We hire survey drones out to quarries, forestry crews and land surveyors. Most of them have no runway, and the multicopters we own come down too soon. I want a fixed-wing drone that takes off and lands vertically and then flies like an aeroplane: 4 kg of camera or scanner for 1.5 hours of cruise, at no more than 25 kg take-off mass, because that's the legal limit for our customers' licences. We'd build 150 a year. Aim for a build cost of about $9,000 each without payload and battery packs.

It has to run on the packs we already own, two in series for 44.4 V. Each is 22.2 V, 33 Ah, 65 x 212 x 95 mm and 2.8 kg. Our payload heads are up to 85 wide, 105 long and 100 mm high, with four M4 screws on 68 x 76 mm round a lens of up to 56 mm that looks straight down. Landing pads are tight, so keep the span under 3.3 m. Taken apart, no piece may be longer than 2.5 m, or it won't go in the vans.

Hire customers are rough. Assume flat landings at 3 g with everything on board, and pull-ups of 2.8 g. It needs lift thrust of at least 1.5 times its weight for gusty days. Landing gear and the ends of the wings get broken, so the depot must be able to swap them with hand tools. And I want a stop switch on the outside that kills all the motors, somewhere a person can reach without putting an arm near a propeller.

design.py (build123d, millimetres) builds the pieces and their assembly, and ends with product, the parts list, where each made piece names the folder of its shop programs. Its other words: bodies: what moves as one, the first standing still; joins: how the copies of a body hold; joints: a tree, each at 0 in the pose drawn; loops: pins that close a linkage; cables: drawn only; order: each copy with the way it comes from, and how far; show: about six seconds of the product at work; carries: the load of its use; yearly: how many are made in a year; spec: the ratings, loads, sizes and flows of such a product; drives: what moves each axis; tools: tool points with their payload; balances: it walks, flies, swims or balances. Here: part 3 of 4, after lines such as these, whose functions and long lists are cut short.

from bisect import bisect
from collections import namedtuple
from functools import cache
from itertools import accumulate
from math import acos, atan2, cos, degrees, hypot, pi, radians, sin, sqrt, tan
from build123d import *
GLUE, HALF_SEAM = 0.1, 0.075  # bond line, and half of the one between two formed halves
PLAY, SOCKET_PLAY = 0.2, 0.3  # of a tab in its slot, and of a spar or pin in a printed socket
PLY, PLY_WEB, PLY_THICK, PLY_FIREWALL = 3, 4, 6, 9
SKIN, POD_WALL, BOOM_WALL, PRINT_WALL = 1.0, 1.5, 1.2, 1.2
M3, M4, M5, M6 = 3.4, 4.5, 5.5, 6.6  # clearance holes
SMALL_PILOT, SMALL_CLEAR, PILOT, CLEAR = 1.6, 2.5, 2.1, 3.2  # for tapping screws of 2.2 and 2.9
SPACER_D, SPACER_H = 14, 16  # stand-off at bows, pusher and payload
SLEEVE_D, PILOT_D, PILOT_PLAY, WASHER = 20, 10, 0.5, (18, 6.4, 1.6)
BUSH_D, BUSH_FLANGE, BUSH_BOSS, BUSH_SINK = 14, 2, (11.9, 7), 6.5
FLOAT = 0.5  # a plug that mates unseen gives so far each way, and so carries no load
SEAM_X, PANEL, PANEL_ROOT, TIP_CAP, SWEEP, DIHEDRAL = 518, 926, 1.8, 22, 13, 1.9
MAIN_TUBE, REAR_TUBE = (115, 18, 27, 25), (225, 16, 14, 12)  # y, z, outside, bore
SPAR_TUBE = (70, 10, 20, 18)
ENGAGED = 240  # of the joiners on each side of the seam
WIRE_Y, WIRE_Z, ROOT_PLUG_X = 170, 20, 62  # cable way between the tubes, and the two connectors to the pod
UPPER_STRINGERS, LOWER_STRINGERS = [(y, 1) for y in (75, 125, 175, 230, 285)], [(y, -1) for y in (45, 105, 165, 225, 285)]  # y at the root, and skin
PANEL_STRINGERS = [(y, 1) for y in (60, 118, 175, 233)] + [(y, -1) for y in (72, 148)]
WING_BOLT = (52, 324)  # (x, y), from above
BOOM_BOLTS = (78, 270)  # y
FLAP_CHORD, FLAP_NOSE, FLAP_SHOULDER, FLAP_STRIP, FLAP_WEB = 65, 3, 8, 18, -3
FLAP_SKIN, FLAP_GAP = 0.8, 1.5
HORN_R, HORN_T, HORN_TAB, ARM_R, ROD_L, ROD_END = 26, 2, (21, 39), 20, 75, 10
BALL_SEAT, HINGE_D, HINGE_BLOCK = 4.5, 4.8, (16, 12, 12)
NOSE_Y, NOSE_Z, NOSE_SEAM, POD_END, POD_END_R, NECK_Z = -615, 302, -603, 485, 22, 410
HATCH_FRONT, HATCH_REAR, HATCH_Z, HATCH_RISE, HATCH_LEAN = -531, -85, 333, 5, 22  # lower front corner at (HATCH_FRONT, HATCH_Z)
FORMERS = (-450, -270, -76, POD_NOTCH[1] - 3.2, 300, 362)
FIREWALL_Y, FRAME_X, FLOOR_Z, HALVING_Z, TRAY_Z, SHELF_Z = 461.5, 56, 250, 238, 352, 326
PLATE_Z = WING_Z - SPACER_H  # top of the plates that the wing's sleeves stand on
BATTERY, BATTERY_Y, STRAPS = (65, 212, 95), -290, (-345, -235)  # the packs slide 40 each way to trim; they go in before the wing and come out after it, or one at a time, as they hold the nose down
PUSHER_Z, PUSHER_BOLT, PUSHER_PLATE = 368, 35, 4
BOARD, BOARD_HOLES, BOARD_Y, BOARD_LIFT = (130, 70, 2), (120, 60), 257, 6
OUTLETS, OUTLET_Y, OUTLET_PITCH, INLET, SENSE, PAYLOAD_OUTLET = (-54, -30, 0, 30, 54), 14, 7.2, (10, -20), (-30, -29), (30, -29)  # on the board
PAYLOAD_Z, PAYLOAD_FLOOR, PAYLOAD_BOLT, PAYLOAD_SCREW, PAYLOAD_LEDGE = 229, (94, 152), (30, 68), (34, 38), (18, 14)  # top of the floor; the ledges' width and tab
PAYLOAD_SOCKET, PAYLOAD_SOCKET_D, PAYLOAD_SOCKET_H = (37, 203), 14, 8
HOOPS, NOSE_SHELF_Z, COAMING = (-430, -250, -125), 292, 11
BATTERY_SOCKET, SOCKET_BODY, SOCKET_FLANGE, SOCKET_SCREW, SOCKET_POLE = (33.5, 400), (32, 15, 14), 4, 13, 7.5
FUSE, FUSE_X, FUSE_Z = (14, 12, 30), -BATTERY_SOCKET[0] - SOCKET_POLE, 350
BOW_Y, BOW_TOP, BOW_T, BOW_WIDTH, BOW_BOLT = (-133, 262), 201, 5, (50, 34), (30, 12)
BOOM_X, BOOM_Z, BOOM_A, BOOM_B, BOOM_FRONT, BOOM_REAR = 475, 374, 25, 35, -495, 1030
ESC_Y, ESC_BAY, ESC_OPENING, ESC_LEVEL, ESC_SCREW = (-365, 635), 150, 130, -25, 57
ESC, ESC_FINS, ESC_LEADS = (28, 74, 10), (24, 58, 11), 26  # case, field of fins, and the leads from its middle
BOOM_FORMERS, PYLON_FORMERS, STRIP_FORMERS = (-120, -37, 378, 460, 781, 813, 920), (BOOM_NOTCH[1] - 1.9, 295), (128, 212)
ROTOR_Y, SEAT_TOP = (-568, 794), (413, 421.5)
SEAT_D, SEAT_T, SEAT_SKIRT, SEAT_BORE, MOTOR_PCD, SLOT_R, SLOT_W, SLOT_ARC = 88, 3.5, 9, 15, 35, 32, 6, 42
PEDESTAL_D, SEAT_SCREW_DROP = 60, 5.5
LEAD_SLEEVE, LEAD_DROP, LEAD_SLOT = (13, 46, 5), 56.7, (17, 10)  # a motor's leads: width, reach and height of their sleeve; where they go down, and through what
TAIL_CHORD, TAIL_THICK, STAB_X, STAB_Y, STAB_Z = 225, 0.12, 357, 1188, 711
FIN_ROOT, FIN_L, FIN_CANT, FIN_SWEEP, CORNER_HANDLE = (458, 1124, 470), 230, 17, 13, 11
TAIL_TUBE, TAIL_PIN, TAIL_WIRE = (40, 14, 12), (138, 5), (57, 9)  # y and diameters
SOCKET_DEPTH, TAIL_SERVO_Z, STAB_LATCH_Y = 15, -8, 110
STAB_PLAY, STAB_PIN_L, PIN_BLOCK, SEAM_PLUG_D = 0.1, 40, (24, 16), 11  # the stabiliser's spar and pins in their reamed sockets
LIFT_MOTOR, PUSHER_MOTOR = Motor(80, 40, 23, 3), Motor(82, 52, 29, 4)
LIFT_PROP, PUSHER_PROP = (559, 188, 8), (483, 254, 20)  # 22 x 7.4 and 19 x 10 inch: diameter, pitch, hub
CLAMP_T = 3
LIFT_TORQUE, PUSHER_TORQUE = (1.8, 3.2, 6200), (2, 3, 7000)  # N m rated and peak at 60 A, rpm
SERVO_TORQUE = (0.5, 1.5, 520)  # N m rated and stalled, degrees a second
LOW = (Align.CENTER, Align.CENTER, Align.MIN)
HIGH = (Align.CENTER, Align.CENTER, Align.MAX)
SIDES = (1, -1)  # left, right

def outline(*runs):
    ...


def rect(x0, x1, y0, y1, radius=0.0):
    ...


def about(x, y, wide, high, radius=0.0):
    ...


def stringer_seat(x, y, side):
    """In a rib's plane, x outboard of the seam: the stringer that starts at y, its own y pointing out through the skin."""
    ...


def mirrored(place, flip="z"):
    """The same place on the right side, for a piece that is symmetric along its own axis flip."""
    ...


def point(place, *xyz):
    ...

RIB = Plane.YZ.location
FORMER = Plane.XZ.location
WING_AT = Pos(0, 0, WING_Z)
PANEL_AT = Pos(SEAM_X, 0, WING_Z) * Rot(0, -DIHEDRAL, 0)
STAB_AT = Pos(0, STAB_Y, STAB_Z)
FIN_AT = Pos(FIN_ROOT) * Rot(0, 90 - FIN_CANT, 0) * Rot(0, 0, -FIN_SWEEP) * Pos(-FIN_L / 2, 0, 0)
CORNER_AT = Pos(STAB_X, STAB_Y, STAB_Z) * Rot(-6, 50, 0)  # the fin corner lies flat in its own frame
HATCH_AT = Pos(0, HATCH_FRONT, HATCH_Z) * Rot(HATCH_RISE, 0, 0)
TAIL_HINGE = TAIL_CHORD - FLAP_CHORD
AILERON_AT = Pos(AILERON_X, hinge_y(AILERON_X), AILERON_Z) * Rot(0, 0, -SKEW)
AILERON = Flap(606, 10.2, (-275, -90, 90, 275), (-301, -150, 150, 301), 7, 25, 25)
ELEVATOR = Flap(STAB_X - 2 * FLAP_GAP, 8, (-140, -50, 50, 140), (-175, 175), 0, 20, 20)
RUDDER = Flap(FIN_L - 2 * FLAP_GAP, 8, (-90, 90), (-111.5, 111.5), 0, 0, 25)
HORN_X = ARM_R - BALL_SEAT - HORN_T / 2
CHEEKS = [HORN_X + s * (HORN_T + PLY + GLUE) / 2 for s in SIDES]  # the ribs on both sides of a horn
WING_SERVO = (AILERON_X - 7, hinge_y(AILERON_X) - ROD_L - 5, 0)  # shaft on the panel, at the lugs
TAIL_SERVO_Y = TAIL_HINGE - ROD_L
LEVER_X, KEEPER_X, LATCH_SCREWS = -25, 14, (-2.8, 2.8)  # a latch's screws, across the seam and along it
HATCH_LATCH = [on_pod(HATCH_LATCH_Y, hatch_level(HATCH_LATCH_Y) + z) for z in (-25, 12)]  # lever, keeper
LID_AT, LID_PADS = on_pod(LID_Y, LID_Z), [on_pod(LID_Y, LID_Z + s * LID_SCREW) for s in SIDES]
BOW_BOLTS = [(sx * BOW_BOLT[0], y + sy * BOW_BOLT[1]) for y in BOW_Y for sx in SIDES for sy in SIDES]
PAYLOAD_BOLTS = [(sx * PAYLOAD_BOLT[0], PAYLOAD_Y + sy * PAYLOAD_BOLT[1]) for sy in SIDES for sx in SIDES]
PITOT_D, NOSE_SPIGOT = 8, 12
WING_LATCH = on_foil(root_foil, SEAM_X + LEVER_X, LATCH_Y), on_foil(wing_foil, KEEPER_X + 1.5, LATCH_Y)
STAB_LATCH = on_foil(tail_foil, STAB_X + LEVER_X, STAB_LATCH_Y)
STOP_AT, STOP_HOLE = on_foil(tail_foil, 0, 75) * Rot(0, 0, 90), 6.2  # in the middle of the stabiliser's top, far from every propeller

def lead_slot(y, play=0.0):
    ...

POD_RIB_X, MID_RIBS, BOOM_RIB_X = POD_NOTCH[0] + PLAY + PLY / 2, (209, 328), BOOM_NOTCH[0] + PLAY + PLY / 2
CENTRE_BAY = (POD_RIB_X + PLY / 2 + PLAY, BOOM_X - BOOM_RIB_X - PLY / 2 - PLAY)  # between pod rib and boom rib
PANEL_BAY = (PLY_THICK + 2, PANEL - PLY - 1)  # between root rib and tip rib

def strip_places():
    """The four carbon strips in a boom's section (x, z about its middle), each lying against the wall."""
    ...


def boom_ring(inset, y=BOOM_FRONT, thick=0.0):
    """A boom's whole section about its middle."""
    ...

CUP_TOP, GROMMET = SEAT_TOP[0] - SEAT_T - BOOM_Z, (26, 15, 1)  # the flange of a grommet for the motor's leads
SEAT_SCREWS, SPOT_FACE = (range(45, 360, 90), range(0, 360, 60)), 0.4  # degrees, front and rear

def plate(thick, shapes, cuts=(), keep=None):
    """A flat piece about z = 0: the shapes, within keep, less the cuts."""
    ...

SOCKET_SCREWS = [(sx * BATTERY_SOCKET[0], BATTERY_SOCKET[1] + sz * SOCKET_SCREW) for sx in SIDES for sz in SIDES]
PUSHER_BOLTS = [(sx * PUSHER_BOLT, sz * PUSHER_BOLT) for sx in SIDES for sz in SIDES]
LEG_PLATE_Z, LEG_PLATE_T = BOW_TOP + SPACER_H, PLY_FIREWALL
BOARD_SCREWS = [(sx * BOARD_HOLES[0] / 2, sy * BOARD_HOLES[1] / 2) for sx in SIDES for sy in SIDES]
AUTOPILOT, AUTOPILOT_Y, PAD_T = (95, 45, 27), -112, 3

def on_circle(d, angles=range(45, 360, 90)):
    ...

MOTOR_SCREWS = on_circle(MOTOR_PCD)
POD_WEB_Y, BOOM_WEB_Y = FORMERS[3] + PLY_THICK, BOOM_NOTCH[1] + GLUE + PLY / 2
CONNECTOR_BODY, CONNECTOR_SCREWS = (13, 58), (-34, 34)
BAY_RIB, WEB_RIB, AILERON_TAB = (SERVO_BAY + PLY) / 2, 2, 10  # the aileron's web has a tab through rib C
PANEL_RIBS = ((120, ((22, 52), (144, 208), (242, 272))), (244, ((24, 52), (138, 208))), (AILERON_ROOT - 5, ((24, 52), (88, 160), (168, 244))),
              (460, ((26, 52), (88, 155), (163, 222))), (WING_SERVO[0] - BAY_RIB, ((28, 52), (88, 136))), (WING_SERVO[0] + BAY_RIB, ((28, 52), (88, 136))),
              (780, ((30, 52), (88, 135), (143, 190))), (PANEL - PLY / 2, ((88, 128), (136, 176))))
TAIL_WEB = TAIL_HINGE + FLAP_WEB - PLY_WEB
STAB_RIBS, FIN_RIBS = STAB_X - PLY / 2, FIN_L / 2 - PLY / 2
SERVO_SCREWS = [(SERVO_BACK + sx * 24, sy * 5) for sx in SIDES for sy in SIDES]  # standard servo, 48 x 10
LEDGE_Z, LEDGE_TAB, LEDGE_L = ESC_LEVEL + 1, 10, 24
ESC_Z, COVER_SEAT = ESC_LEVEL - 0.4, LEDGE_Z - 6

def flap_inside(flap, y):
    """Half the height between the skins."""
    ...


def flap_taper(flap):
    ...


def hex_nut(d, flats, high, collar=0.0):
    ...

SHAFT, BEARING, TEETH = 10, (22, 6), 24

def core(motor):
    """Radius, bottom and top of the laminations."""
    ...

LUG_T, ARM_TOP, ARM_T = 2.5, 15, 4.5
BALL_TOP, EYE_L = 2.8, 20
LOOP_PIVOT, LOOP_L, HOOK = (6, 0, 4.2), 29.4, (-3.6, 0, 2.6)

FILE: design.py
def make_latch_lever():
    """A toggle latch, shut past centre; origin between its screws, the seam toward +x."""
    # Base, lever and safety catch as one piece
    with BuildPart() as latch:
        with Locations((3, 0, 0)):
            Box(26, 12, 1, align=LOW)
        with BuildSketch(Plane.XZ):
            Polygon((-19, 3.2), (-9, 2.2), (-9, 1), (16, 1), (16, 5), (12, 6.6), (-8, 5), (-19, 4.4), align=None)
        extrude(amount=6, both=True)
        with Locations((-7, 0, 4)):
            Box(2.4, 4, 3, align=LOW)
        with Locations((-0.5, 0, 1)):
            Box(7, 10.2, 8, align=LOW, mode=Mode.SUBTRACT)
        with Locations([(0, y) for y in LATCH_SCREWS]):
            Hole(SMALL_CLEAR / 2)
        with Locations(Pos(LOOP_PIVOT) * FORMER):
            Hole(0.85)
    return latch.part


def make_latch_loop():
    with BuildPart() as bail:
        with BuildLine() as path:
            FilletPolyline((0, -7), (LOOP_L, -7), (LOOP_L, 7), (0, 7), radius=1, close=True)
        with BuildSketch(Plane(path.line @ 0, z_dir=path.line % 0)):
            Circle(0.8)
        sweep(path=path.line)
    return bail.part


def make_latch_keeper():
    with BuildPart() as keeper:
        with BuildSketch(Plane.XZ):
            Polygon((4, 0), (4, 1), (-4.6, 1), (-4.6, 3.7), (-2.6, 3.9), (-2.6, 4.9), (-5.8, 4.7), (-5.8, 0), align=None)
        extrude(amount=5.2, both=True)
        with Locations([(0, y) for y in LATCH_SCREWS]):
            Hole(SMALL_CLEAR / 2)
    return keeper.part


def port(x, y, z, facing=None):
    """A socket's mouth. It faces up, its long side along y, or so many degrees round from +x."""
    return Pos(x, y, z) * (Rot(0, 0, 90) if facing is None else Rot(0, 0, facing) * RIB)


# Each unit: where it stands, its size, and its sockets. In the order of assembly.
Unit = namedtuple("Unit", "at size ports")
DECK_Z, RACK_Z, CARRIER, PLUG, PLUG_IN, PLUG_OUT = TRAY_Z + PLY, FLOOR_Z + PLY, 16, (6, 3.6), 4, 8
COLUMNS, ROW = (25, 34, 43), 14  # the autopilot's sockets, on both sides of its sensor cube
UNITS = {
    "Main switch": Unit((0, 135, DECK_Z), (40, 60, 20), {"current": port(9, -21, 20), "stop": port(-9, -21, 20)}),
    "Regulator": Unit((-COLUMNS[0], -15, RACK_Z), (30, 60, 16), {"supply": port(0, -3, 16)}),
    "Standby battery": Unit((COLUMNS[0], -15, RACK_Z), (35, 72, 17), {}),
    "Telemetry radio": Unit((64, -40, RACK_Z), (28, 48, 14), {"radio": port(0, -16, 14)}),
    "Receiver": Unit((-68, -56, RACK_Z), (20, 30, 12), {"receiver": port(0, -8, 12)}),
    "Autopilot": Unit((0, AUTOPILOT_Y, RACK_Z + PAD_T), AUTOPILOT, {name: port(side * COLUMNS[column], row * ROW, CARRIER) for name, side, column, row in (
        ("payload", 1, 0, 0), ("current", 1, 0, -1), ("left wing", 1, 1, 0), ("radio", 1, 2, 1), ("satellite", 1, 2, -1),
        ("supply", -1, 0, 0), ("volts", -1, 0, -1), ("right wing", -1, 1, 1), ("pusher", -1, 1, -1), ("receiver", -1, 2, 1), ("safety", -1, 2, 0), ("airspeed", -1, 2, -1))}),
    "Airspeed sensor": Unit((0, -534, NOSE_SHELF_Z + PLY), (20, 18, 12), {"airspeed": port(-10, 0, 6, 180)}),
    "Satellite receiver": Unit((0, -488, NOSE_SHELF_Z + PLY), (52, 52, 16), {"satellite": port(26, 0, 8, 0)}),
}
RAIL_PORTS, RAIL_PLUG, RAIL_OUT = [port(s * COLUMNS[0], ROW, CARRIER) for s in SIDES], (10.2, 5.2), 9  # XT30 inlets from the standby battery and the regulator
ANTENNA_PORTS = {"Telemetry radio": Pos(0, 15, 14), "Receiver": Pos(0, 8, 12)}
ANTENNA, SMA = (9, 105), (6.35, 0.7, 6)  # diameter and length; thread, pitch and height of the SMA socket


def keyed(play, size=PLUG):
    wide, high = (v / 2 + play for v in size)
    return outline((-wide, -high), (wide, -high), (wide, high - 1), (wide - 1, high), (1 - wide, high), (-wide, high - 1))


def keyed_plug(size, proud):
    with BuildPart() as plug:
        with BuildSketch(Plane.XY.offset(-PLUG_IN)):
            add(keyed(0, size))
        extrude(amount=PLUG_IN + proud)
        chamfer(plug.edges().group_by(Axis.Z)[0], 0.4)
    return plug.part


def make_signal_plug():
    return keyed_plug(PLUG, PLUG_OUT)


def make_rail_plug():
    return keyed_plug(RAIL_PLUG, RAIL_OUT)

def case(size, corner=3, fins=0):
    """An electronic unit on z = 0, with so many cooling grooves along the rear half of its top."""
    with BuildPart() as unit:
        with BuildSketch():
            RectangleRounded(*size[:2], corner)
        extrude(amount=size[2])
        chamfer(unit.edges().group_by(Axis.Z)[-1], 0.8)
        if fins:
            with Locations((0, size[1] / 2, size[2])):
                with GridLocations(size[0] / (fins + 1), 1, fins, 1):
                    Box(0.5 * size[0] / (fins + 1), 0.8 * size[1], 6, mode=Mode.SUBTRACT)
    return unit.part


def with_sockets(name, body=None, **words):
    with BuildPart() as unit:
        add(body or case(UNITS[name].size, **words))
        with BuildSketch(*UNITS[name].ports.values()):
            add(keyed(0.02))
        extrude(amount=-PLUG_IN, mode=Mode.SUBTRACT)
        if name in ANTENNA_PORTS:
            with Locations(ANTENNA_PORTS[name]):
                Cylinder(SMA[0] / 2, SMA[2], align=LOW)
    return unit.part


def make_autopilot():
    """The carrier, with the sensor cube on it; it lies across the pod."""
    with BuildPart() as unit:
        add(case((*AUTOPILOT[:2], CARRIER)))
        with Locations((0, 0, CARRIER)):
            add(case((36, 36, AUTOPILOT[2] - CARRIER), 2))
        with BuildSketch(*RAIL_PORTS):
            add(keyed(0.02, RAIL_PLUG))
        extrude(amount=-PLUG_IN, mode=Mode.SUBTRACT)
    return with_sockets("Autopilot", unit.part)


def make_speed_controller():
    """Its shoulders are z = 0 and its fins stand on them; the capacitors and the feeds are toward -y."""
    # Without its side lugs, and with the leads at its back
    (wide, long, deep), (field, run, tall), fins = ESC, ESC_FINS, 7
    with BuildPart() as unit:
        with BuildSketch():
            add(rect(-wide / 2, wide / 2, -run / 2 - 1, long / 2, 2))
            add(rect(-wide / 2 + 3, wide / 2 - 3, -long / 2, 0, 3))
        extrude(amount=-deep)
        with GridLocations((field - 1.2) / (fins - 1), 1, fins, 1):
            Box(1.2, run, tall, align=LOW)
    return unit.part


def make_main_switch():
    return with_sockets("Main switch", corner=2, fins=8)


def make_regulator():
    return with_sockets("Regulator", corner=2, fins=6)


def make_standby_battery():
    return case(UNITS["Standby battery"].size, 2)


def make_antenna():
    d, length = ANTENNA
    with BuildPart() as whip:
        with BuildSketch(Plane.XZ):
            Polygon((SMA[0] / 2, 0), (d / 2, 0), (d / 2, 20), (3.5, 24), (2.8, length - 2), (1.5, length), (0, length), (0, SMA[2] + 1), (SMA[0] / 2, SMA[2] + 1), align=None)
        revolve(axis=Axis.Z)
    return whip.part


def make_payload_socket():
    """Its flange lies under the tray, on z = 0, and its keyed mouth faces the payload."""
    with BuildPart() as socket:
        Cylinder(PAYLOAD_SOCKET_D / 2, PAYLOAD_SOCKET_H, align=LOW)
        Cylinder(PAYLOAD_SOCKET_D / 2 + 2.5, 4, align=HIGH)
        with BuildSketch(Plane.XY.offset(-4)):
            add(keyed(0.02, RAIL_PLUG))
        extrude(amount=7, mode=Mode.SUBTRACT)
    return socket.part


def make_telemetry_radio():
    return with_sockets("Telemetry radio")


def make_receiver():
    return with_sockets("Receiver", corner=2)


def make_satellite_receiver():
    return with_sockets("Satellite receiver", corner=25.9)


def make_airspeed_sensor():
    return with_sockets("Airspeed sensor", corner=1.5)


def make_fuse_holder():
    """In line, along z; its cap faces -y."""
    with BuildPart() as holder:
        Box(*FUSE, align=LOW)
        with Locations((0, -FUSE[1] / 2, FUSE[2] / 2)):
            Box(9, 12, 18, align=(Align.CENTER, Align.MAX, Align.CENTER))
        chamfer(holder.edges().group_by(Axis.Y)[0], 1)
    return holder.part


def make_slot_grommet():
    """It sits on the boom's back, about the boom's middle; the motor's bullet plugs pass it."""
    wide, long, thick = GROMMET
    with BuildPart() as liner:
        with BuildSketch(Plane.XZ):
            add(boom_ring(-GLUE - thick))
            add(boom_ring(-GLUE), mode=Mode.SUBTRACT)
        extrude(amount=long, both=True)
        with BuildSketch():
            RectangleRounded(wide, long, 6)
        extrude(amount=2 * BOOM_B, mode=Mode.INTERSECT)
        with BuildSketch(Plane.XY.offset(BOOM_B - 6)):
            add(lead_slot(0))
        extrude(amount=6.5)
        with BuildSketch():
            add(lead_slot(0, -1.2))
        extrude(amount=2 * BOOM_B, mode=Mode.SUBTRACT)
    return liner.part


def make_battery():
    with BuildPart() as pack:
        Box(*BATTERY, align=LOW)
        chamfer(pack.edges(), 3)
    return pack.part


def make_battery_strap():
    """Round both packs and under their tray; z = 0 is the tray's top."""
    with BuildPart() as strap:
        with BuildSketch(Plane.XZ):
            add(rect(-BATTERY[0] - 1.6, BATTERY[0] + 1.6, -PLY - 1.5, BATTERY[2] + 1.5, 2))
            add(rect(-BATTERY[0] - 0.1, BATTERY[0] + 0.1, -PLY, BATTERY[2], 0.5), mode=Mode.SUBTRACT)
        extrude(amount=10, both=True)
    return strap.part


def make_battery_socket():
    """Its flange lies on z = 0, its body in the panel below."""
    with BuildPart() as socket:
        Box(*SOCKET_BODY, align=HIGH)
        with BuildSketch():
            RectangleRounded(SOCKET_BODY[0] + 2, 2 * SOCKET_SCREW + 8, 4)
            with Locations([(0, s * SOCKET_SCREW) for s in SIDES]):
                Circle(M3 / 2, mode=Mode.SUBTRACT)
        extrude(amount=SOCKET_FLANGE)
        with BuildSketch(Plane.XY.offset(SOCKET_FLANGE)):
            Trapezoid(28.2, 11.2, 75)
        extrude(amount=-13, mode=Mode.SUBTRACT)
    return socket.part


LABEL = (30, 36, 0.3)


def make_pack_label():
    """It stands between the battery sockets, and says when the packs may come out."""
    return plate(LABEL[2], about(0, 0, *LABEL[:2], 2))


PLUG_GRIP = 20


def make_battery_plug():
    with BuildPart() as plug:
        with Locations((0, 0, SOCKET_FLANGE)):
            Box(*SOCKET_BODY[:2], PLUG_GRIP, align=LOW)
        with BuildSketch(Plane.XY.offset(SOCKET_FLANGE)):
            Trapezoid(28.1, 11.1, 75)
        extrude(amount=-12.5)
    return plug.part


PLUG_H = 24


def make_outlet_plug():
    # A mated XT60 pair as one piece; its lower half is soldered into the board
    with BuildPart() as pair:
        with BuildSketch():
            Polygon((-8, -4), (5.5, -4), (8, -1.5), (8, 1.5), (5.5, 4), (-8, 4), align=None)
        extrude(amount=PLUG_H)
    return pair.part


CONNECTOR_BACK, CONNECTOR_SHELL, FLOAT_BUSH = 10, (58, 10), (3.6, 1.1, 7, 0.5)  # the bush: barrel and flange


def connector_shell(more=0.0):
    return Trapezoid(*(size + 2 * more for size in CONNECTOR_SHELL), 80, rotation=90, mode=Mode.PRIVATE)


def boom_connector(more, high, hole):
    """Its flange lies on z = 0, its body below, and its keyed shell above."""
    with BuildPart() as half:
        Box(*CONNECTOR_BODY, CONNECTOR_BACK, align=HIGH)
        with BuildSketch():
            RectangleRounded(16, 78, 3)
            with Locations([(0, y) for y in CONNECTOR_SCREWS]):
                Circle(hole / 2, mode=Mode.SUBTRACT)
        extrude(amount=1)
        with BuildSketch():
            add(connector_shell(more))
        extrude(amount=high)
    return half.part


def make_boom_socket():
    with BuildPart() as socket:
        add(boom_connector(1.4, 11, SMALL_CLEAR))
        with BuildSketch(Plane.XY.offset(1)):
            add(connector_shell(0.05))
        extrude(amount=10, mode=Mode.SUBTRACT)
        chamfer(socket.faces().sort_by(Axis.Z)[-1].inner_wires()[0].edges(), 0.8)
    return socket.part


def make_boom_plug():
    """It floats on two bushes."""
    with BuildPart() as plug:
        add(boom_connector(0, 10, FLOAT_BUSH[0] + 2 * FLOAT))
        chamfer(plug.edges().group_by(Axis.Z)[-1], 1)
    return plug.part


def make_float_bush():
    barrel, high, flange, thick = FLOAT_BUSH
    with BuildPart() as part:
        Cylinder(barrel / 2, high, align=LOW)
        with Locations((0, 0, high)):
            Cylinder(flange / 2, thick, align=LOW)
        Hole(SMALL_CLEAR / 2)
    return part.part


SEAM_BACK, SEAM_STUB, SEAM_COLLAR = 9, 6, (7.8, 2)


def make_seam_socket():
    """Its mouth is z = 0."""
    with BuildPart() as socket:
        Cylinder(TAIL_WIRE[1] / 2 - 0.05, SEAM_BACK, align=HIGH)
        with BuildSketch():
            Circle(SEAM_STUB / 2 + 0.05)
            with Locations((3.5, 0)):
                Rectangle(2.1, 6, mode=Mode.SUBTRACT)
        extrude(amount=-6, mode=Mode.SUBTRACT)
        Cone(SEAM_STUB / 2 - 0.6, SEAM_STUB / 2 + 0.7, 1.3, align=HIGH, mode=Mode.SUBTRACT)
    return socket.part


def make_seam_plug():
    """The insert, whose collar floats in the shell."""
    with BuildPart() as plug:
        Cylinder(SEAM_STUB / 2, 5.5, align=HIGH)
        chamfer(plug.edges().sort_by(Axis.Z)[0], 0.8)
        with Locations((3.5, 0)):
            Box(2.2, 6, 6, align=HIGH, mode=Mode.SUBTRACT)
        Cylinder(SEAM_STUB / 2, SEAM_BACK, align=LOW)
        with Locations((0, 0, SEAM_BACK / 2)):
            Cylinder(SEAM_COLLAR[0] / 2, SEAM_COLLAR[1])
    return plug.part


def make_seam_plug_shell():
    with BuildPart() as shell:
        Cylinder(SEAM_PLUG_D / 2 - 0.05, SEAM_BACK, align=LOW)
        Hole(SEAM_STUB / 2 + FLOAT)
        with Locations((0, 0, SEAM_BACK / 2)):
            Cylinder(SEAM_COLLAR[0] / 2 + FLOAT, SEAM_COLLAR[1] + GLUE, mode=Mode.SUBTRACT)
    return shell.part


STOP_SEAT, STOP_BUSH = SKIN + PLAY + PLY, 9
STOP_BACK = STOP_SEAT + 15


def make_stop_switch():
    """The shell's outside is z = 0."""
    with BuildPart() as switch:
        with Locations((0, 0, -STOP_SEAT)):
            Box(13, 8, 10, align=HIGH)
            Box(10, 0.8, STOP_BACK - STOP_SEAT, align=HIGH)
            Cylinder(3, STOP_BUSH, align=LOW)
        Cone(1.2, 1.65, 13, align=LOW)
    return switch.part


def make_switch_nut():
    return hex_nut(6, 10, 3)


PITOT_L, PITOT_BACK = 150, 20


def make_pitot_probe():
    """In the nose cap's frame; the barbs for pitot and static pressure are at its back."""
    front = NOSE_SEAM - NOSE_Y
    with BuildPart() as probe:
        with BuildSketch(Plane.XZ):
            Polygon((0, -PITOT_BACK), (PITOT_D / 2, -PITOT_BACK), (PITOT_D / 2, front), (5, front), (5, front + 7), (4.5, front + 7), (4.5, front + 8),
                    (5, front + 8), (5, front + 17), (4.4, front + 17), (4.4, front + 22), (3, front + 34), (3, PITOT_L - 8), (1, PITOT_L),
                    (0.7, PITOT_L), (0.7, PITOT_L - 20), (0, PITOT_L - 20), align=None)
        revolve(axis=Axis.Z)
        with Locations([(s * 2.2, 0, -PITOT_BACK) for s in SIDES]):
            Cylinder(1.2, 6, align=HIGH)
    return probe.part


# ---------------------------------------------------------------- where each copy stands, what holds it, and the order of assembly

PLACES, JOINS, GROUPS = {}, [], []
BODIES, JOINTS, LOOPS, DRIVES = {"airframe": []}, [], [], []
X, Y, Z = Vector(1, 0, 0), Vector(0, 1, 0), Vector(0, 0, 1)
HAND = {1: "left", -1: "right"}
UPSIDE_DOWN, AFT = Rot(180, 0, 0), Rot(-90, 0, 0)


def at(piece, *places):
    """Notes where copies of a piece stand, and gives their names."""
    known = PLACES.setdefault(piece, [])
    known += places
    return [f"{piece}-{k + 1}" for k in range(len(known) - len(places), len(known))]


def placed(piece, part):
    return [place * part for place in PLACES[piece]]


def xyz(vector):
    return [round(v, 5) + 0.0 for v in vector]


def way(place, *direction):
    return point(place, *direction) - place.position


def sided(side, place, flip="z"):
    return place if side > 0 else mirrored(place, flip)


def join(copies, others, kind="glue"):
    JOINS.extend([a, b, kind] for a in copies for b in others)


def put(copies, source=None, travel=0, to=(), kind="glue"):
    """A step of the order: the copies come from that way, and are joined to others."""
    join(copies, to, kind)
    return {"put": copies, "from": xyz(source), "travel": travel} if travel else {"put": copies}


def led(copies, *moves, to=()):
    """A step with several straight moves, from the copies' place outward."""
    join(copies, to)
    return {"put": copies, "path": [xyz(move) for move in moves]}


def group(name, steps):
    GROUPS.append({"group": name, "steps": steps})
    return ["@" + name]


def dropped(piece, places, travel=40, to=(), kind="glue"):
    """Copies that go in along their own z, such as screws: one step for all that are parallel."""
    steps = {}
    for place, name in zip(places, at(piece, *places)):
        steps.setdefault(tuple(round(v, 3) for v in way(place, 0, 0, 1)), (way(place, 0, 0, 1), []))[1].append(name)
    return [put(names, source, travel, to, kind) for source, names in steps.values()]


def with_nuts(name, board, size, places):
    """A plywood plate with its T-nuts driven in."""
    return group(name, [put(board), *dropped(f"Tee nut M{size}", places, 20, board, "press")])


def with_bushes(name, board, places, kind="Threaded"):
    """A plywood plate with its bushes bonded in."""
    return group(name, [put(board), *dropped(f"{kind} bush", places, 30, board)])


def sleeved(board, places):
    """Crush sleeves bonded into a plate, and their washers onto its far face. places: on that face, z outward."""
    sleeves = dropped("Crush sleeve", [place * Pos(0, 0, -PLY_THICK - SPACER_H / 2) * UPSIDE_DOWN for place in places], 40, board)
    return sleeves, dropped("Washer M6", places, 20, board)


def connector(piece, place):
    """A socket is screwed tight, a plug on its float bushes."""
    floating, screws = piece == "Boom plug", [place * Pos(0, y, 0) for y in CONNECTOR_SCREWS]
    bushes = dropped("Float bush", screws) if floating else []
    return [*dropped(piece, [place]), *bushes, *dropped("Connector screw", [screw * Pos(0, 0, FLOAT_BUSH[1] + FLOAT_BUSH[3] if floating else 1) for screw in screws])]


def wing_socket(board, x):
    """A socket under one of the wing's plates, on its pad."""
    place = WING_AT * Pos(x, WIRE_Y, 0) * UPSIDE_DOWN
    return [*dropped("Socket pad", [place * Pos(0, 0, PLY / 2)], 30, board), *connector("Boom socket", place * Pos(0, 0, PLY))]


def seam_plug(place, wall):
    shell = at("Seam plug shell", place)
    join(shell, wall)
    return put(at("Seam plug", place) + shell, way(place, 0, 0, -1), 30)


def stringers(kind, rows, frame, side, span, ribs, skins):
    """They drop into the ribs' notches. span: from and to, along the frame; skins: upper and lower."""
    steps = []
    for y, up in rows:
        ends = [Pos(x, 0, 0) * RIB * stringer_seat(x * (kind == "Panel"), y, up) for x in span]
        a, b = (end.position for end in ends)
        place = sided(side, frame * Plane((a + b) / 2, b - a, (b - a).cross(way(ends[0], 0, 1, 0).cross(b - a))).location, "x")
        steps += dropped(f"{kind} stringer", [place], 20, ribs + skins[up < 0])
    return steps


def blocked(name, web, sides, hinges):
    """A rear web with a block behind each hinge."""
    blocks = [sided(s, place * Pos(0, FLAP_WEB - PLY_WEB - HINGE_BLOCK[2] / 2, 0) * FORMER, "x") for s in sides for place in hinges]
    steps = dropped("Hinge block", blocks, 20, web)
    return group(name, [put(web), *steps]), [copy for step in steps for copy in step["put"]]


def padded(name, shell, wall, places, more=()):
    """A shell with plywood pads behind the screws of its latches."""
    pads = [(at("Latch pad", place * Pos(0, 0, -wall - PLY_THICK / 2 - 2 * GLUE)), way(place, 0, 0, -1)) for place in places]
    return group(name, [put(shell), *(put(pad, source, 30, shell) for pad, source in pads), *more])


def latch(lever_at, keeper_at):
    """A latch is screwed on shut, across the closed seam."""
    pivot, hook = point(lever_at, *LOOP_PIVOT), point(keeper_at, *HOOK)
    loop_at = Plane(pivot, hook - pivot, (hook - pivot).cross(way(lever_at, 0, 1, 0))).location
    parts = at("Latch lever", lever_at) + at("Latch loop", loop_at) + at("Latch keeper", keeper_at)
    screws = [place * Pos(0, y, 1) for place in (lever_at, keeper_at) for y in LATCH_SCREWS]
    return [put(parts, way(lever_at, 0, 0, 1), 60), *dropped("Small screw", screws)]


def motor(name, kind, size, base, leads, propeller, parked, torque):
    """An outrunner on base, turning about its z, with its leads so many degrees from x. Gives the step's copies, and the steps that fit the propeller."""
    top, hub = base * Pos(0, 0, size.height) * Rot(0, 0, parked), LIFT_PROP[2] if kind == "Lift" else PUSHER_PROP[2]
    fixed = at(f"{kind} stator", base * Rot(0, 0, leads)) + at(f"{kind} windings", base) + at(f"{kind} bearing", base * Pos(0, 0, 2), base * Pos(0, 0, core(size)[2] - BEARING[1]))
    turning = at(f"{kind} bell", base) + at(f"{kind} magnets", base)
    blades, clamp = at(propeller, top), at(f"{kind} clamp", top * Pos(0, 0, hub))
    screws = dropped(f"{kind} propeller screw", [top * Pos(x, y, hub + CLAMP_T) for x, y in on_circle(size.pcd)])
    axis = way(base, 0, 0, 1)
    BODIES[name] = turning + blades + clamp + screws[0]["put"]
    JOINTS.append({"name": name, "type": "hinge", "on": "airframe", "moves": name, "at": xyz(base.position), "axis": xyz(axis)})
    DRIVES.append({"joint": name, "by": [fixed[0], turning[0]], "rated": torque[0], "peak": torque[1], "speed": 6 * torque[2]})
    return fixed + turning, [put(blades, axis, 60), put(clamp, axis, 40), *screws]


def motor_screws(base, thick):
    return dropped("Motor screw", [base * Pos(x, y, -thick) * UPSIDE_DOWN for x, y in MOTOR_SCREWS])


def servo_at(frame, x, y, z):
    """A servo's frame: x aft, y along the span, z toward its arm."""
    return frame * Plane((x, y, z), Y, -Z).location


def arm_angle(servo, ball):
    """Where the arm stands when its ball is a pushrod's length from the horn's."""
    low, high = 30, 150
    while high - low > 1e-9:
        angle = (low + high) / 2
        short = (point(servo * Rot(0, 0, angle), ARM_R, 0, ARM_TOP + BALL_SEAT) - ball).length < ROD_L
        low, high = (angle, high) if short else (low, angle)
    return angle


def surface(name, flap, side, hinge, servo, web, blocks):
    """A control surface with its servo and linkage, placed as on the left. Gives the steps that fit it to its web."""
    kind, tail = name.split()[1].capitalize(), flap is not AILERON
    moving = hinge * Rot(-flap.slope - flap.droop, 0, 0)
    down, aft, span = (way(sided(side, moving, "x"), *v) for v in ((0, 0, -1), (0, 1, 0), (1, 0, 0)))
    outward = way(sided(side, moving, "y"), 1, 0, 0)
    nose = at(f"{kind} nose", sided(side, moving, "x"))
    ribs = at("Tail flap rib" if tail else "Aileron rib", *(sided(side, moving * Pos(x, 0, 0) * RIB) for x in (*flap.ribs, *CHEEKS)))
    upper, lower = (at(f"{kind} {piece} skin", sided(side, moving * Pos(0, FLAP_SHOULDER, s * flap_inside(flap, FLAP_SHOULDER)) * Rot(-s * flap_taper(flap), 0, 0) * Pos(0, 0, s * FLAP_SKIN / 2)))
                    for piece, s in (("plain", 1), ("slotted", -1)))
    lever = at("Tail horn" if tail else "Aileron horn", sided(side, moving * Pos(HORN_X, 0, 0) * RIB))
    forks, eyes = (at(piece, *(sided(side, place * Pos(x, 0, 0), "x") for x in flap.hinges)) for piece, place in (("Hinge fork", hinge), ("Hinge eye", moving)))
    built = group(name, [put(nose), put(ribs, aft, 60, nose), put(upper, -down, 30, nose + ribs), put(lower, down, 30, nose + ribs + upper), put(lever, down, 60, ribs[-2:] + lower),
                         *(put([fork, eye], -aft, 40) for fork, eye in zip(forks, eyes))])
    join(eyes, nose)
    for fork, block in zip(forks, blocks):
        join([fork], web + [block])

    horn_ball = moving * Pos(ARM_R, 0, -HORN_R) * RIB
    arm = servo * Rot(0, 0, arm_angle(servo, horn_ball.position))
    arm_ball = arm * Pos(ARM_R, 0, ARM_TOP + BALL_SEAT)
    horn_ball, arm_ball, arm, servo = (sided(side, place, "y") for place in (horn_ball, arm_ball, arm, servo))
    along, out = (horn_ball.position - arm_ball.position).normalized(), way(servo, 0, 0, 1)
    body, output = at("Servo case", servo), at("Servo output", arm)
    balls = at("Link ball", arm_ball, horn_ball)
    ends = at("Link eye", *(Plane(ball.position, s * along, along.cross(way(ball, 0, 0, 1).cross(along))).location for ball, s in ((arm_ball, 1), (horn_ball, -1))))
    rod = at("Pushrod", Plane(arm_ball.position + along * ROD_END, z_dir=-along).location)
    jams = at("Jam nut", *(Plane(ball.position + along * s * EYE_L, z_dir=s * along).location for ball, s in ((arm_ball, 1), (horn_ball, -1))))
    link = group(f"{name} link", [put(rod), put(jams[:1], -along, 30), put(jams[1:], along, 30), put([balls[0], ends[0]], -along, 30), put([balls[1], ends[1]], along, 30)])
    arm_screw, horn_screw = at("Arm screw", arm_ball * Pos(0, 0, BALL_TOP)), at("Horn screw", horn_ball * Pos(0, 0, BALL_TOP))
    nut = at("Lock nut", horn_ball * Pos(0, 0, -BALL_SEAT - HORN_T) * UPSIDE_DOWN)

    BODIES[name] = nose + ribs + upper + lower + lever + eyes + balls[1:] + horn_screw + nut
    BODIES[f"{name} servo"] = output + balls[:1] + arm_screw
    BODIES[f"{name} rod"] = rod + ends + jams
    JOINTS.extend([{"name": name, "type": "hinge", "on": "airframe", "moves": name, "at": xyz(sided(side, hinge).position), "axis": xyz(span), "range": [flap.droop - flap.throw, flap.droop + flap.throw]},
                   {"name": f"{name} servo", "type": "hinge", "on": "airframe", "moves": f"{name} servo", "at": xyz(servo.position), "axis": xyz(out)},
                   {"name": f"{name} rod", "type": "ball", "on": f"{name} servo", "moves": f"{name} rod", "at": xyz(arm_ball.position), "axis": xyz(along)}])
    LOOPS.append({"between": [f"{name} rod", name], "at": xyz(horn_ball.position), "axis": xyz(outward), "type": "ball"})
    DRIVES.append({"joint": name, "by": body + output, "rated": SERVO_TORQUE[0] * HORN_R / ARM_R, "peak": SERVO_TORQUE[1] * HORN_R / ARM_R, "speed": SERVO_TORQUE[2] * ARM_R / HORN_R})
    return [put(built, way(sided(side, hinge, "x"), 0, 1, 0), 60), put(body + output, out, 60), *dropped("Small screw", [servo * Pos(x, y, LUG_T) for x, y in SERVO_SCREWS]),
            put(link, out, 40), put(arm_screw, out, 30), put(horn_screw, outward, 30), put(nut, -outward, 20)]


def build_pod():
    frames = at("Keel frame", *(Pos(s * FRAME_X, 0, 0) * RIB for s in SIDES))
    legs = [at("Leg plate", Pos(0, y, LEG_PLATE_Z + LEG_PLATE_T / 2)) for y in BOW_Y]
    hangers = [at("Payload ledge", Pos(0, y, PAYLOAD_Z + PLY_THICK / 2)) for _, y in PAYLOAD_BOLTS[::2]]
    nose, bay, front, main, rear, tail = (at(f"{name} former", Pos(0, y, 0) * FORMER) for name, y in zip(("Nose", "Bay", "Hatch", "Main", "Rear", "Tail"), FORMERS))
    firewall = at("Firewall", Pos(0, FIREWALL_Y, 0) * FORMER)
    tray, saddle, deck, shelf, rack, ledge = (at(name, Pos(0, 0, z + thick / 2)) for name, z, thick in (
        ("Avionics tray", TRAY_Z, PLY), ("Saddle plate", PLATE_Z - PLY_THICK, PLY_THICK), ("Root deck", PLATE_Z - PLY_THICK, PLY_THICK), ("Tail shelf", SHELF_Z, PLY),
        ("Battery tray", FLOOR_Z, PLY), ("Nose shelf", NOSE_SHELF_Z, PLY)))
    coaming = at("Coaming", HATCH_AT * Pos(0, 0, -PLY / 2))
    back = group("pod's tail frame", [
        put(with_bushes("main former", main, WING_SCREWS_AT, "Plain")),
        put(with_nuts("avionics tray", tray, 3, [Pos(x, BOARD_Y + y, TRAY_Z) * UPSIDE_DOWN for x, y in BOARD_SCREWS]), Y, 40),
        put(at("Payload socket", Pos(*PAYLOAD_SOCKET, TRAY_Z)), -Z, 30, tray), put(rear, Y, 40, tray),
        put(with_bushes("saddle plate", saddle, [Pos(s * WING_BOLT[0], WING_BOLT[1], PLATE_Z) * UPSIDE_DOWN for s in SIDES]), Y, 40), put(tail, Y, 40, saddle), put(shelf, Y, 40, tail),
        put(with_nuts("firewall", firewall, 5, [Pos(x, FIREWALL_Y - PLY_FIREWALL / 2, PUSHER_Z + z) * FORMER for x, z in PUSHER_BOLTS]), Y, 40)])
    for a, b in ((tray, main), (saddle, rear), (firewall, shelf), (front + main + rear, frames), (legs[0] + legs[1] + hangers[0] + hangers[1], frames), (legs[1], rear)):
        join(a, b)
    guides = at("Wing guide", *(place * Pos(0, 0, PLY_THICK + BUSH_FLANGE) for place in WING_SCREWS_AT))
    for guide, sleeve in zip(guides, ("Plain bush-1", "Plain bush-2")):
        join([guide], [sleeve])
    belly, top = (at(f"Pod {a} tape", Pos()) + at(f"Pod {b} tape", Pos()) for a, b in (("front", "rear"), ("neck", "tail")))
    steps = [put(frames[:1]),
             *(put(with_nuts(f"leg plate {k + 1}", plate, 5, [Pos(x, y, LEG_PLATE_Z + LEG_PLATE_T) for x, y in BOW_BOLTS[4 * k:4 * k + 4]]), -X, 40) for k, plate in enumerate(legs)),
             *(put(with_nuts(f"payload ledge {k + 1}", plate, 5, [Pos(x, y, PAYLOAD_Z + PLY_THICK) for x, y in PAYLOAD_BOLTS[2 * k:2 * k + 2]]), -X, 40) for k, plate in enumerate(hangers)),
             put(frames[1:], -X, 40), put(with_nuts("hatch former", front, 3, [Pos(x, FORMERS[2] + PLY / 2, z) * AFT for x, z in SOCKET_SCREWS]), Z, 120), put(back, Z, 120),
             put(guides, -Y, 150, front), put(at("Fuse holder", FUSE_AT), Y, 40, front), put(bay, Z, 120, frames), put(rack, -Y, 500, frames),
             put(nose, Z, 120, frames), put(ledge, -Y, 40, nose), put(coaming, Z, 150, nose + bay), put(belly, -Z, 40), put(top, Z, 40)]
    bonded = nose + bay + front + main + rear + tail + firewall + frames + coaming + ledge + deck + belly + top
    halves = [at(f"Pod {HAND[s]}", Pos()) for s in SIDES]
    plugs = group("root deck", [put(deck), *(step for s in SIDES for step in connector("Boom plug", Pos(s * ROOT_PLUG_X, WIRE_Y, PLATE_Z)))])
    for s, half in zip(SIDES, halves):
        pads = [sided(s, place, "y") for place in [HATCH_LATCH[0]] + LID_PADS * (s < 0)]
        steps += [put(padded(f"{HAND[s]} pod half", half, POD_WALL, pads), X * s, 200)] + [put(plugs, -X, 200)] * (s > 0)
        join(half, [copy for copy in bonded if copy != frames[s > 0]])
    join(*halves)
    cap = at("Nose cap", NOSE_AT)
    steps += [put(cap, -Y, 40, halves[0] + halves[1]), put(at("Pitot probe", NOSE_AT), -Y, 80, cap)]

    for y, bolts in zip(BOW_Y, (BOW_BOLTS[:4], BOW_BOLTS[4:])):
        steps += [put(at("Spacer", *(Pos(x, v, BOW_TOP) for x, v in bolts)), -Z, 40, legs[y > 0]), put(at("Bow", Pos(0, y, 0)), -Z, 60),
                  *dropped("Bow bolt", [Pos(x, v, BOW_TOP - BOW_T) * UPSIDE_DOWN for x, v in bolts], 60)]
    cover, feet = at("Belly cover", Pos()), [Pos(x, y, PAYLOAD_Z - PLY_THICK - SPACER_H) for x, y in PAYLOAD_BOLTS]
    steps += [put(at("Payload floor", Pos(0, 0, PAYLOAD_Z - PLY_THICK / 2)), -Z, 100), put(group("belly cover", [put(cover), *dropped("Spacer", feet, 30, cover)]), -Z, 100),
              *dropped("Bow bolt", [place * UPSIDE_DOWN for place in feet], 60)]

    mount = Pos(0, FIREWALL_Y + PLY_FIREWALL / 2, PUSHER_Z) * AFT
    unit, propeller = motor("pusher", "Pusher", PUSHER_MOTOR, PUSHER_AT, 180, "Pusher propeller", 90, PUSHER_TORQUE)
    drive = group("pusher drive", [put(at("Pusher plate", PUSHER_AT * Pos(0, 0, -PUSHER_PLATE / 2))), put(unit, Y, 40), *motor_screws(PUSHER_AT, PUSHER_PLATE)])
    lid, outward = at("Controller lid", Pos()), way(PUSHER_ESC_AT, 0, 0, 1)
    steps += [put(at("Spacer", *(mount * Pos(x, y, 0) for x, y in PUSHER_BOLTS)), Y, 60, firewall), put(drive, Y, 60), *dropped("Bow bolt", [PUSHER_AT * Pos(x, y, 0) for x, y in PUSHER_BOLTS], 90),
              put(group("pusher controller", [put(lid), put(at("Speed controller", PUSHER_ESC_AT), -outward, 40, lid)]), outward, 60),
              *dropped("Small screw", [sided(-1, place * Pos(0, y, 2), "y") for place in LID_PADS for y in LATCH_SCREWS])]

    pad, board = at("Damping pad", Pos(0, AUTOPILOT_Y, RACK_Z + PAD_T / 2)), at("Distribution board", BOARD_AT)
    steps.append(put(pad, Z, 200, rack))
    for name, (place, size, ports) in UNITS.items():
        unit, here = at(name, Pos(place)), Pos(place)
        power = dropped("Rail plug", [here * mouth for mouth in RAIL_PORTS], 20) if name == "Autopilot" else []
        whip = dropped("Antenna", [here * ANTENNA_PORTS[name]], 20) if name in ANTENNA_PORTS else []
        plugged = group(name.lower(), [put(unit), *dropped("Signal plug", [here * mouth for mouth in ports.values()], 20), *power, *whip]) if ports else unit
        join(unit, {"Autopilot": pad, "Main switch": tray}.get(name, rack if place[2] == RACK_Z else ledge))
        if place[2] == RACK_Z:  # from the hatch into the neck
            steps.append(led(plugged, Z * (PAD_T + 1), -Y * (place[1] + size[1] / 2 - HATCH_REAR + 45), Z * 200))
        else:
            steps.append(led(plugged, *{"Main switch": [-Y * 40], "Airspeed sensor": [Y * 45]}.get(name, []), Z * 200))
    steps += [*dropped("Board spacer", [Pos(x, BOARD_Y + y, DECK_Z) for x, y in BOARD_SCREWS], 150),
              put(group("board", [put(board), *dropped("Outlet plug", [BOARD_AT * Pos(x, OUTLET_Y, BOARD[2]) * Rot(0, 0, 180 * (x < 0)) for x in OUTLETS], 30, board, "solder")]), Z, 150),
              *dropped("Board screw", [BOARD_AT * Pos(x, y, BOARD[2]) for x, y in BOARD_SCREWS], 150),
              led(at("Pack label", Pos(0, FORMERS[2] - PLY / 2 - LABEL[2] / 2, BATTERY_SOCKET[1]) * FORMER), -Y * 40, Z * 100, to=front),
              led(at("Battery socket", *SOCKETS_AT), -Y * 40, Z * 100),
              *dropped("Button screw", [Pos(x, FORMERS[2] - PLY / 2 - SOCKET_FLANGE, z) * FORMER for x, z in SOCKET_SCREWS])]
    return group("pod", steps), propeller


def build_centre_wing():
    # The skins are cured in a cradle that holds them to ribs, stringers and tape; that jig is left out
    rib = lambda piece, x: at(piece, WING_AT * Pos(x, 0, 0) * RIB)
    tubes = [at(piece, WING_AT * Pos(-SEAM_X, y, z) * RIB)[0] for piece, (y, z, *_) in (("Main tube", MAIN_TUBE), ("Rear tube", REAR_TUBE))]
    inner = rib("Pod rib", POD_RIB_X) + rib("Pod rib", -POD_RIB_X)
    web, board = at("Pod web", WING_AT * Pos(0, POD_WEB_Y, 0) * FORMER), at("Bolt plate", WING_AT * Pos(0, 0, PLY_THICK / 2))
    upper, lower = at("Centre upper skin", WING_AT), at("Centre lower skin", WING_AT)
    sleeves, washers = sleeved(board, WING_BOLTS_AT)
    steps = [put(inner[:1]), put(web, -X, 40), put(board, -X, 40), put(inner[1:], -X, 40),
             put(tubes, X, 700, inner), *sleeves, *washers, *(step for s in SIDES for step in wing_socket(board, s * ROOT_PLUG_X))]
    join(web + board, inner)
    ribs, crossed = list(inner), list(inner)
    for s in SIDES:
        middle = [rib("Centre rib", s * x)[0] for x in MID_RIBS]
        near, far, end = (rib(piece, s * x) for piece, x in (("Boom rib", BOOM_X - BOOM_RIB_X), ("Boom rib", BOOM_X + BOOM_RIB_X), ("End rib", SEAM_X - PLY_THICK / 2)))
        cross = at("Boom web", WING_AT * Pos(s * BOOM_X, BOOM_WEB_Y, 0) * FORMER)
        points = [at(piece, WING_AT * Pos(s * BOOM_X, 0, PLY_THICK / 2)) for piece in ("Front hard point", "Rear hard point")]
        steps += [*(put([copy], X * s, SEAM_X + 30 - x, tubes) for copy, x in zip(middle, MID_RIBS)), put(near, X * s, 100, tubes), put(cross, X * s, 100, near + far),
                  *(put(with_bushes(f"{HAND[s]} hard point {k + 1}", points[k], [WING_AT * Pos(s * BOOM_X, y, 0)]), X * s, 100) for k, y in enumerate(BOOM_BOLTS)),
                  put(far, X * s, 60, tubes + points[0] + points[1]), put(end, X * s, 40, tubes),
                  *wing_socket(points[1], s * BOOM_X), *dropped("Seam socket", [sided(s, WING_SEAM_AT, "y")], 30, end),
                  *stringers("Lower", LOWER_STRINGERS, WING_AT, s, CENTRE_BAY, middle, (upper, lower)),
                  put(at("Centre tape", WING_AT * Pos(s * sum(CENTRE_BAY) / 2, 0, 0)), -Y, 30, upper + lower)]
        join(points[0] + points[1], near)
        ribs += middle + near + far + end
        crossed += middle
    steps += stringers("Upper", UPPER_STRINGERS, WING_AT, 1, (-CENTRE_BAY[1], CENTRE_BAY[1]), crossed, (upper, lower))
    join(upper, ribs + lower)
    steps += [put(lower, -Z, 80, ribs), *dropped("Threaded bush", [place * UPSIDE_DOWN for place in WING_SCREWS_AT], 30, web)]
    return group("centre wing", steps + [put(padded("centre upper skin", upper, SKIN, [WING_AT * sided(s, WING_LATCH[0], "y") for s in SIDES]), Z, 80)])

def build_panel(side):
    # Sleeves, joiners and plug cure while the panel stands on a master centre wing, so that they line up; that jig is left out
    frame = sided(side, PANEL_AT, "x")
    outward, up = way(frame, side, 0, 0), way(frame, 0, 0, 1)
    along = lambda piece, x, y, z: at(piece, sided(side, WING_AT * Pos(x, y, z) * RIB, "x"))
    spar = at("Panel spar", sided(side, PANEL_AT * Pos(1, *SPAR_TUBE[:2]) * RIB, "x"))
    root = at("Root rib", sided(side, WING_AT * Pos(SEAM_X + PLY_THICK / 2, 0, 0) * RIB))
    ribs = [at(f"Panel rib {letter}", sided(side, PANEL_AT * Pos(x, 0, 0) * RIB))[0] for letter, (x, _) in zip("ABCDEFGH", PANEL_RIBS)]
    servo = servo_at(PANEL_AT, *WING_SERVO)
    tray = at("Servo tray", sided(side, servo * Pos(0, 0, -PLY_THICK / 2)))
    web = at("Aileron web", sided(side, PANEL_AT * AILERON_AT * Pos(0, FLAP_WEB - PLY_WEB / 2, 0) * FORMER))
    hinged, blocks = blocked(f"{HAND[side]} aileron web", web, [side], [PANEL_AT * AILERON_AT * Pos(x, 0, 0) for x in AILERON.hinges])
    threaded = list(zip(ribs, PANEL_RIBS))
    steps = [put(spar)]
    for copy, (x, _) in threaded[WEB_RIB + 1:]:
        steps += [put([copy], outward, PANEL + 30 - x, spar)] + [put(tray, outward, 360, ribs[4:6])] * (copy == ribs[4])
    steps += [put(hinged, Y, 60), *(put([copy], -outward, x + 30, spar) for copy, (x, _) in threaded[WEB_RIB::-1]), put(root, -outward, 40, spar)]
    for name, (y, z, *_) in (("Main", MAIN_TUBE), ("Rear", REAR_TUBE)):
        sleeve = along(f"{name} sleeve", SEAM_X, y, z)
        steps += [put(sleeve, -X * side, ENGAGED + 40, root + ribs[:2]), put(along(f"{name} joiner", SEAM_X - ENGAGED, y, z), -X * side, ENGAGED + 30, sleeve)]
    upper, lower = (at(f"Panel {name} skin {HAND[side]}", frame) for name in ("upper", "lower"))
    join(web, ribs[WEB_RIB:])
    join(upper, root + ribs + web + lower)
    steps += [*stringers("Panel", PANEL_STRINGERS, PANEL_AT, side, PANEL_BAY, ribs[:-1], (upper, lower)), put(at(f"Panel tape {HAND[side]}", frame), -Y, 30, upper + lower),
              seam_plug(sided(side, WING_SEAM_AT, "y"), root), put(lower, -up, 80, root + ribs + web),
              put(padded(f"{HAND[side]} upper skin", upper, SKIN, [sided(side, PANEL_AT * WING_LATCH[1], "y")]), up, 80),
              put(at(f"Wing tip {HAND[side]}", sided(side, PANEL_AT * Pos(PANEL, 0, 0), "x")), outward, 40, spar + ribs[-1:])]
    return group(f"{HAND[side]} panel", steps + surface(f"{HAND[side]} aileron", AILERON, side, PANEL_AT * AILERON_AT, servo, web, blocks))


def tail_frame(frame, side, spar, half, bays, end_x, skins=()):
    """Ribs, servo trays and pins threaded on a tail spar; with skins, the pins are long and have blocks. Gives the steps and the ribs."""
    steps, ribs = [], []
    slide = lambda x: (way(sided(side, frame, "y"), 1 if x > 0 else -1, 0, 0), half + SOCKET_DEPTH + 30 - abs(x))
    rib = lambda piece, x: at(piece, sided(side, frame * Pos(x, 0, 0) * RIB))
    for x in bays:
        s = -1 if x < 0 else 1
        near, far = rib("Tail bay rib", x - s * BAY_RIB), rib("Tail bay rib", x + s * BAY_RIB)
        tray = at("Servo tray", sided(side, servo_at(frame, x, TAIL_SERVO_Y, TAIL_SERVO_Z) * Pos(0, 0, -PLY_THICK / 2)))
        steps += [put(near, *slide(x - s * BAY_RIB), spar), put(tray, *slide(x + s), near + far), put(far, *slide(x + s * BAY_RIB), spar)]
        ribs += near + far
    for s in SIDES:
        end = rib("Tail end rib", s * end_x)
        pin = at("Stabiliser pin" if skins else "Tail pin", sided(side, frame * Pos(s * (half + SOCKET_DEPTH), TAIL_PIN[0], 0) * Rot(0, -90 * s, 0), "x"))
        steps += [put(end, *slide(s * end_x), spar), put(pin, *slide(s * end_x), end)]
        if skins:
            steps.append(put(at("Pin block", frame * Pos(s * (half - PLY - PIN_BLOCK[0] / 2), 0, 0)), -X * s, 30, end + pin + skins))
        ribs += end
    return steps, ribs


def build_stabiliser():
    spar = at("Stabiliser spar", STAB_AT * Pos(-STAB_X - SOCKET_DEPTH, TAIL_TUBE[0], 0) * RIB)
    upper, lower = at("Stabiliser upper skin", STAB_AT), at("Stabiliser lower skin", STAB_AT)
    steps, ribs = tail_frame(STAB_AT, 1, spar, STAB_X, [s * STAB_X / 2 for s in SIDES], STAB_RIBS, upper + lower)
    web, hinge, count = at("Stabiliser web", STAB_AT * Pos(0, TAIL_WEB + PLY_WEB / 2, 0) * FORMER), STAB_AT * Pos(STAB_X / 2, TAIL_HINGE, 0), len(ELEVATOR.hinges)
    hinged, blocks = blocked("stabiliser web", web, SIDES, [hinge * Pos(x, 0, 0) for x in ELEVATOR.hinges])
    join(web, ribs)
    join(upper, ribs + web + lower)
    switch_at = STAB_AT * STOP_AT
    inward, backing = way(switch_at, 0, 0, -1), at("Switch pad", switch_at * Pos(0, 0, PLY / 2 - STOP_SEAT))
    switch = [put(backing, inward, 40, upper), put(at("Stop switch", switch_at), inward, 40), *dropped("Switch nut", [switch_at])]
    steps = [put(spar), *steps, put(hinged, Y, 60), put(at("Stabiliser tape", STAB_AT), -Y, 30, upper + lower), put(lower, -Z, 60, ribs + web),
             put(padded("stabiliser upper skin", upper, SKIN, [STAB_AT * sided(s, STAB_LATCH, "y") for s in SIDES], switch), Z, 60)]
    for s, end, own in zip(SIDES, ribs[-2:], (blocks[:count], blocks[count:])):
        steps += dropped("Seam socket", [sided(s, STAB_SEAM_AT, "y")], 30, [end])
        steps += surface(f"{HAND[s]} elevator", ELEVATOR, s, hinge, servo_at(STAB_AT, STAB_X / 2, TAIL_SERVO_Y, TAIL_SERVO_Z), web, own)
    return group("stabiliser", steps)


def build_fin(side):
    """Gives the group, and the copies that are bonded into knee and corner."""
    frame = sided(side, FIN_AT, "x")
    spar = at("Fin spar", sided(side, FIN_AT * Pos(-FIN_L / 2 - SOCKET_DEPTH, TAIL_TUBE[0], 0) * RIB, "x"))
    steps, ribs = tail_frame(FIN_AT, side, spar, FIN_L / 2, [0], FIN_RIBS)
    web = at("Fin web", sided(side, FIN_AT * Pos(0, TAIL_WEB + PLY_WEB / 2, 0) * FORMER))
    inner, outer, hinge = at("Fin inner skin", frame), at("Fin outer skin", frame), FIN_AT * Pos(0, TAIL_HINGE, 0)
    hinged, blocks = blocked(f"{HAND[side]} fin web", web, [side], [hinge * Pos(x, 0, 0) for x in RUDDER.hinges])
    join(web, ribs)
    steps = [put(spar), *steps, put(hinged, way(frame, 0, 1, 0), 60), put(at("Fin tape", frame), way(frame, 0, -1, 0), 30, inner + outer),
             put(inner, way(frame, 0, 0, -1), 60, ribs + web), put(outer, way(frame, 0, 0, 1), 60, ribs + web + inner)]
    steps += surface(f"{HAND[side]} rudder", RUDDER, side, hinge, servo_at(FIN_AT, 0, TAIL_SERVO_Y, TAIL_SERVO_Z), web, blocks)
    return group(f"{HAND[side]} fin", steps), spar + ribs[-2:-1], spar + ribs[-1:]


def build_boom(side):
    frame = Pos(side * BOOM_X, 0, BOOM_Z)
    former = lambda piece, y: at(piece, frame * Pos(0, y, 0) * FORMER)
    front, rear = former("Front pylon former", PYLON_FORMERS[0]), former("Rear pylon former", PYLON_FORMERS[1])
    strips = at("Boom strip", *(frame * Pos(0, BOOM_REAR - 0.5, 0) * FORMER * place for place in strip_places()))
    deck = at("Pylon plate", Pos(side * BOOM_X, 0, PLATE_Z - PLY_THICK / 2))
    stays = [former("Strip former", y)[0] for y in STRIP_FORMERS]
    steps = [put(front), put(deck, Y, 40, front + rear), put(rear, Y, 40), put(stays, -Z, 80, deck), put(strips, Y, 820, front + rear + stays)]
    formers = {}
    for y in sorted([*BOOM_FORMERS, *(v + s * ESC_BAY / 2 for v in ESC_Y for s in SIDES)], key=abs):
        formers[y] = former("Boom former", y)
        steps.append(put(formers[y], Y, BOOM_REAR + 30 - y, strips) if y > 0 else put(formers[y], -Y, y + 30 - BOOM_FRONT, strips))
    for y in ESC_Y:
        steps += [led(at("Cover ledge", frame * Pos(0, y + s * ESC_SCREW, LEDGE_Z + PLY_THICK / 2) * Rot(0, 0, 90 - 90 * s)), -Y * s * 8, -Z * 60, to=formers[y + s * ESC_BAY / 2]) for s in SIDES]
    bolts = [Pos(side * BOOM_X, y, PLATE_Z - PLY_THICK) * UPSIDE_DOWN for y in BOOM_BOLTS]
    sleeves, washers = sleeved(deck, bolts)
    top, belly = (at(f"Boom {a} tape", Pos(side * BOOM_X, 0, 0)) + at(f"Boom {b} tape", Pos(side * BOOM_X, 0, 0)) for a, b in (("front", "rear"), ("belly", "tail")))
    steps += [*connector("Boom plug", Pos(side * BOOM_X, WIRE_Y, PLATE_Z)), *sleeves, *washers, put(top, Z, 60), put(belly, -Z, 60),
              *(put(at("Boom guide", place * Pos(0, 0, WASHER[2])), -Z, 80, [washer, belly[0]]) for place, washer in zip(bolts, washers[0]["put"]))]
    halves = at("Boom left", Pos(side * BOOM_X, 0, 0)) + at("Boom right", Pos(side * BOOM_X, 0, 0))
    bonded = front + rear + deck + stays + top + belly + [copy for copies in formers.values() for copy in copies]
    cup, pedestal, knee = at("Motor cup", frame * Pos(0, ROTOR_Y[0], 0)), at("Pedestal", frame * Pos(0, ROTOR_Y[1], 0)), at(f"Knee {HAND[side]}", Pos())
    steps += [put(halves[:1], X, 80, bonded + strips[:2]), put(halves[1:], -X, 80, bonded + strips[2:] + halves[:1]),
              put(cup, -Y, 60, halves + strips), put(pedestal, Z, 60, halves), put(knee, Y, 60, halves + strips)]

    propellers = []
    for k, name in enumerate(("front", "rear")):
        base = Pos(side * BOOM_X, ROTOR_Y[k], SEAT_TOP[k])
        unit, fitting = motor(f"{HAND[side]} {name} rotor", "Lift", LIFT_MOTOR, base, 90 - 180 * k, f"Lift propeller {'CW' if (side > 0) == (k == 0) else 'CCW'}", 0, LIFT_TORQUE)
        mount = at(f"{name.capitalize()} seat", base)
        drive = group(f"{HAND[side]} {name} motor", [put(mount), put(unit, Z, 40), *motor_screws(base, SEAT_T)])
        radius = (SEAT_D, PEDESTAL_D)[k] / 2 - SPOT_FACE
        cover_at = frame * Pos(0, ESC_Y[k], 0)
        cover = at("Controller cover", cover_at)
        held = group(f"{HAND[side]} {name} controller", [put(cover), put(at("Speed controller", cover_at * Pos(0, 0, ESC_Z) * Rot(0, 180, 180 - 180 * k)), Z, 40, cover)])
        steps += [put(at("Slot grommet", frame * Pos(0, ROTOR_Y[k] + LEAD_DROP * (1 - 2 * k), 0)), Z, 30, (cup, halves)[k]),
                  put(drive, Z, 60), *dropped("Button screw", [base * Rot(0, 0, a) * Pos(radius, 0, -SEAT_T - SEAT_SCREW_DROP) * Rot(0, 90, 0) for a in SEAT_SCREWS[k]], 30),
                  put(held, -Z, 80), *dropped("Cover screw", [cover_at * Pos(0, s * ESC_SCREW, COVER_SEAT) * UPSIDE_DOWN for s in SIDES])]
        propellers += fitting

    fin, foot, head = build_fin(side)
    corner, up = at(f"Fin corner {HAND[side]}", sided(side, CORNER_AT, "x")), way(sided(side, FIN_AT, "y"), -1, 0, 0)
    join(knee, foot)
    return group(f"{HAND[side]} boom", steps + [put(fin, up, 60), put(corner, up, 60, head), seam_plug(sided(side, STAB_SEAM_AT, "y"), corner)]), propellers


def build_hatch():
    hoops = [at(f"{name} hoop", Pos(0, y, 0) * FORMER)[0] for name, y in zip(("Front", "Middle", "Rear"), HOOPS)]
    spine = at("Hatch spine", RIB)
    halves = [at(f"Hatch {HAND[s]}", HATCH_AT) for s in SIDES]
    join(halves[0] + halves[1], hoops + spine)
    join(*halves)
    return group("hatch", [put(spine), put(hoops, -Z, 60, spine), *(put(padded(f"{HAND[s]} hatch half", half, POD_WALL, [sided(s, HATCH_LATCH[1], "y")]), X * s, 160) for s, half in zip(SIDES, halves))])
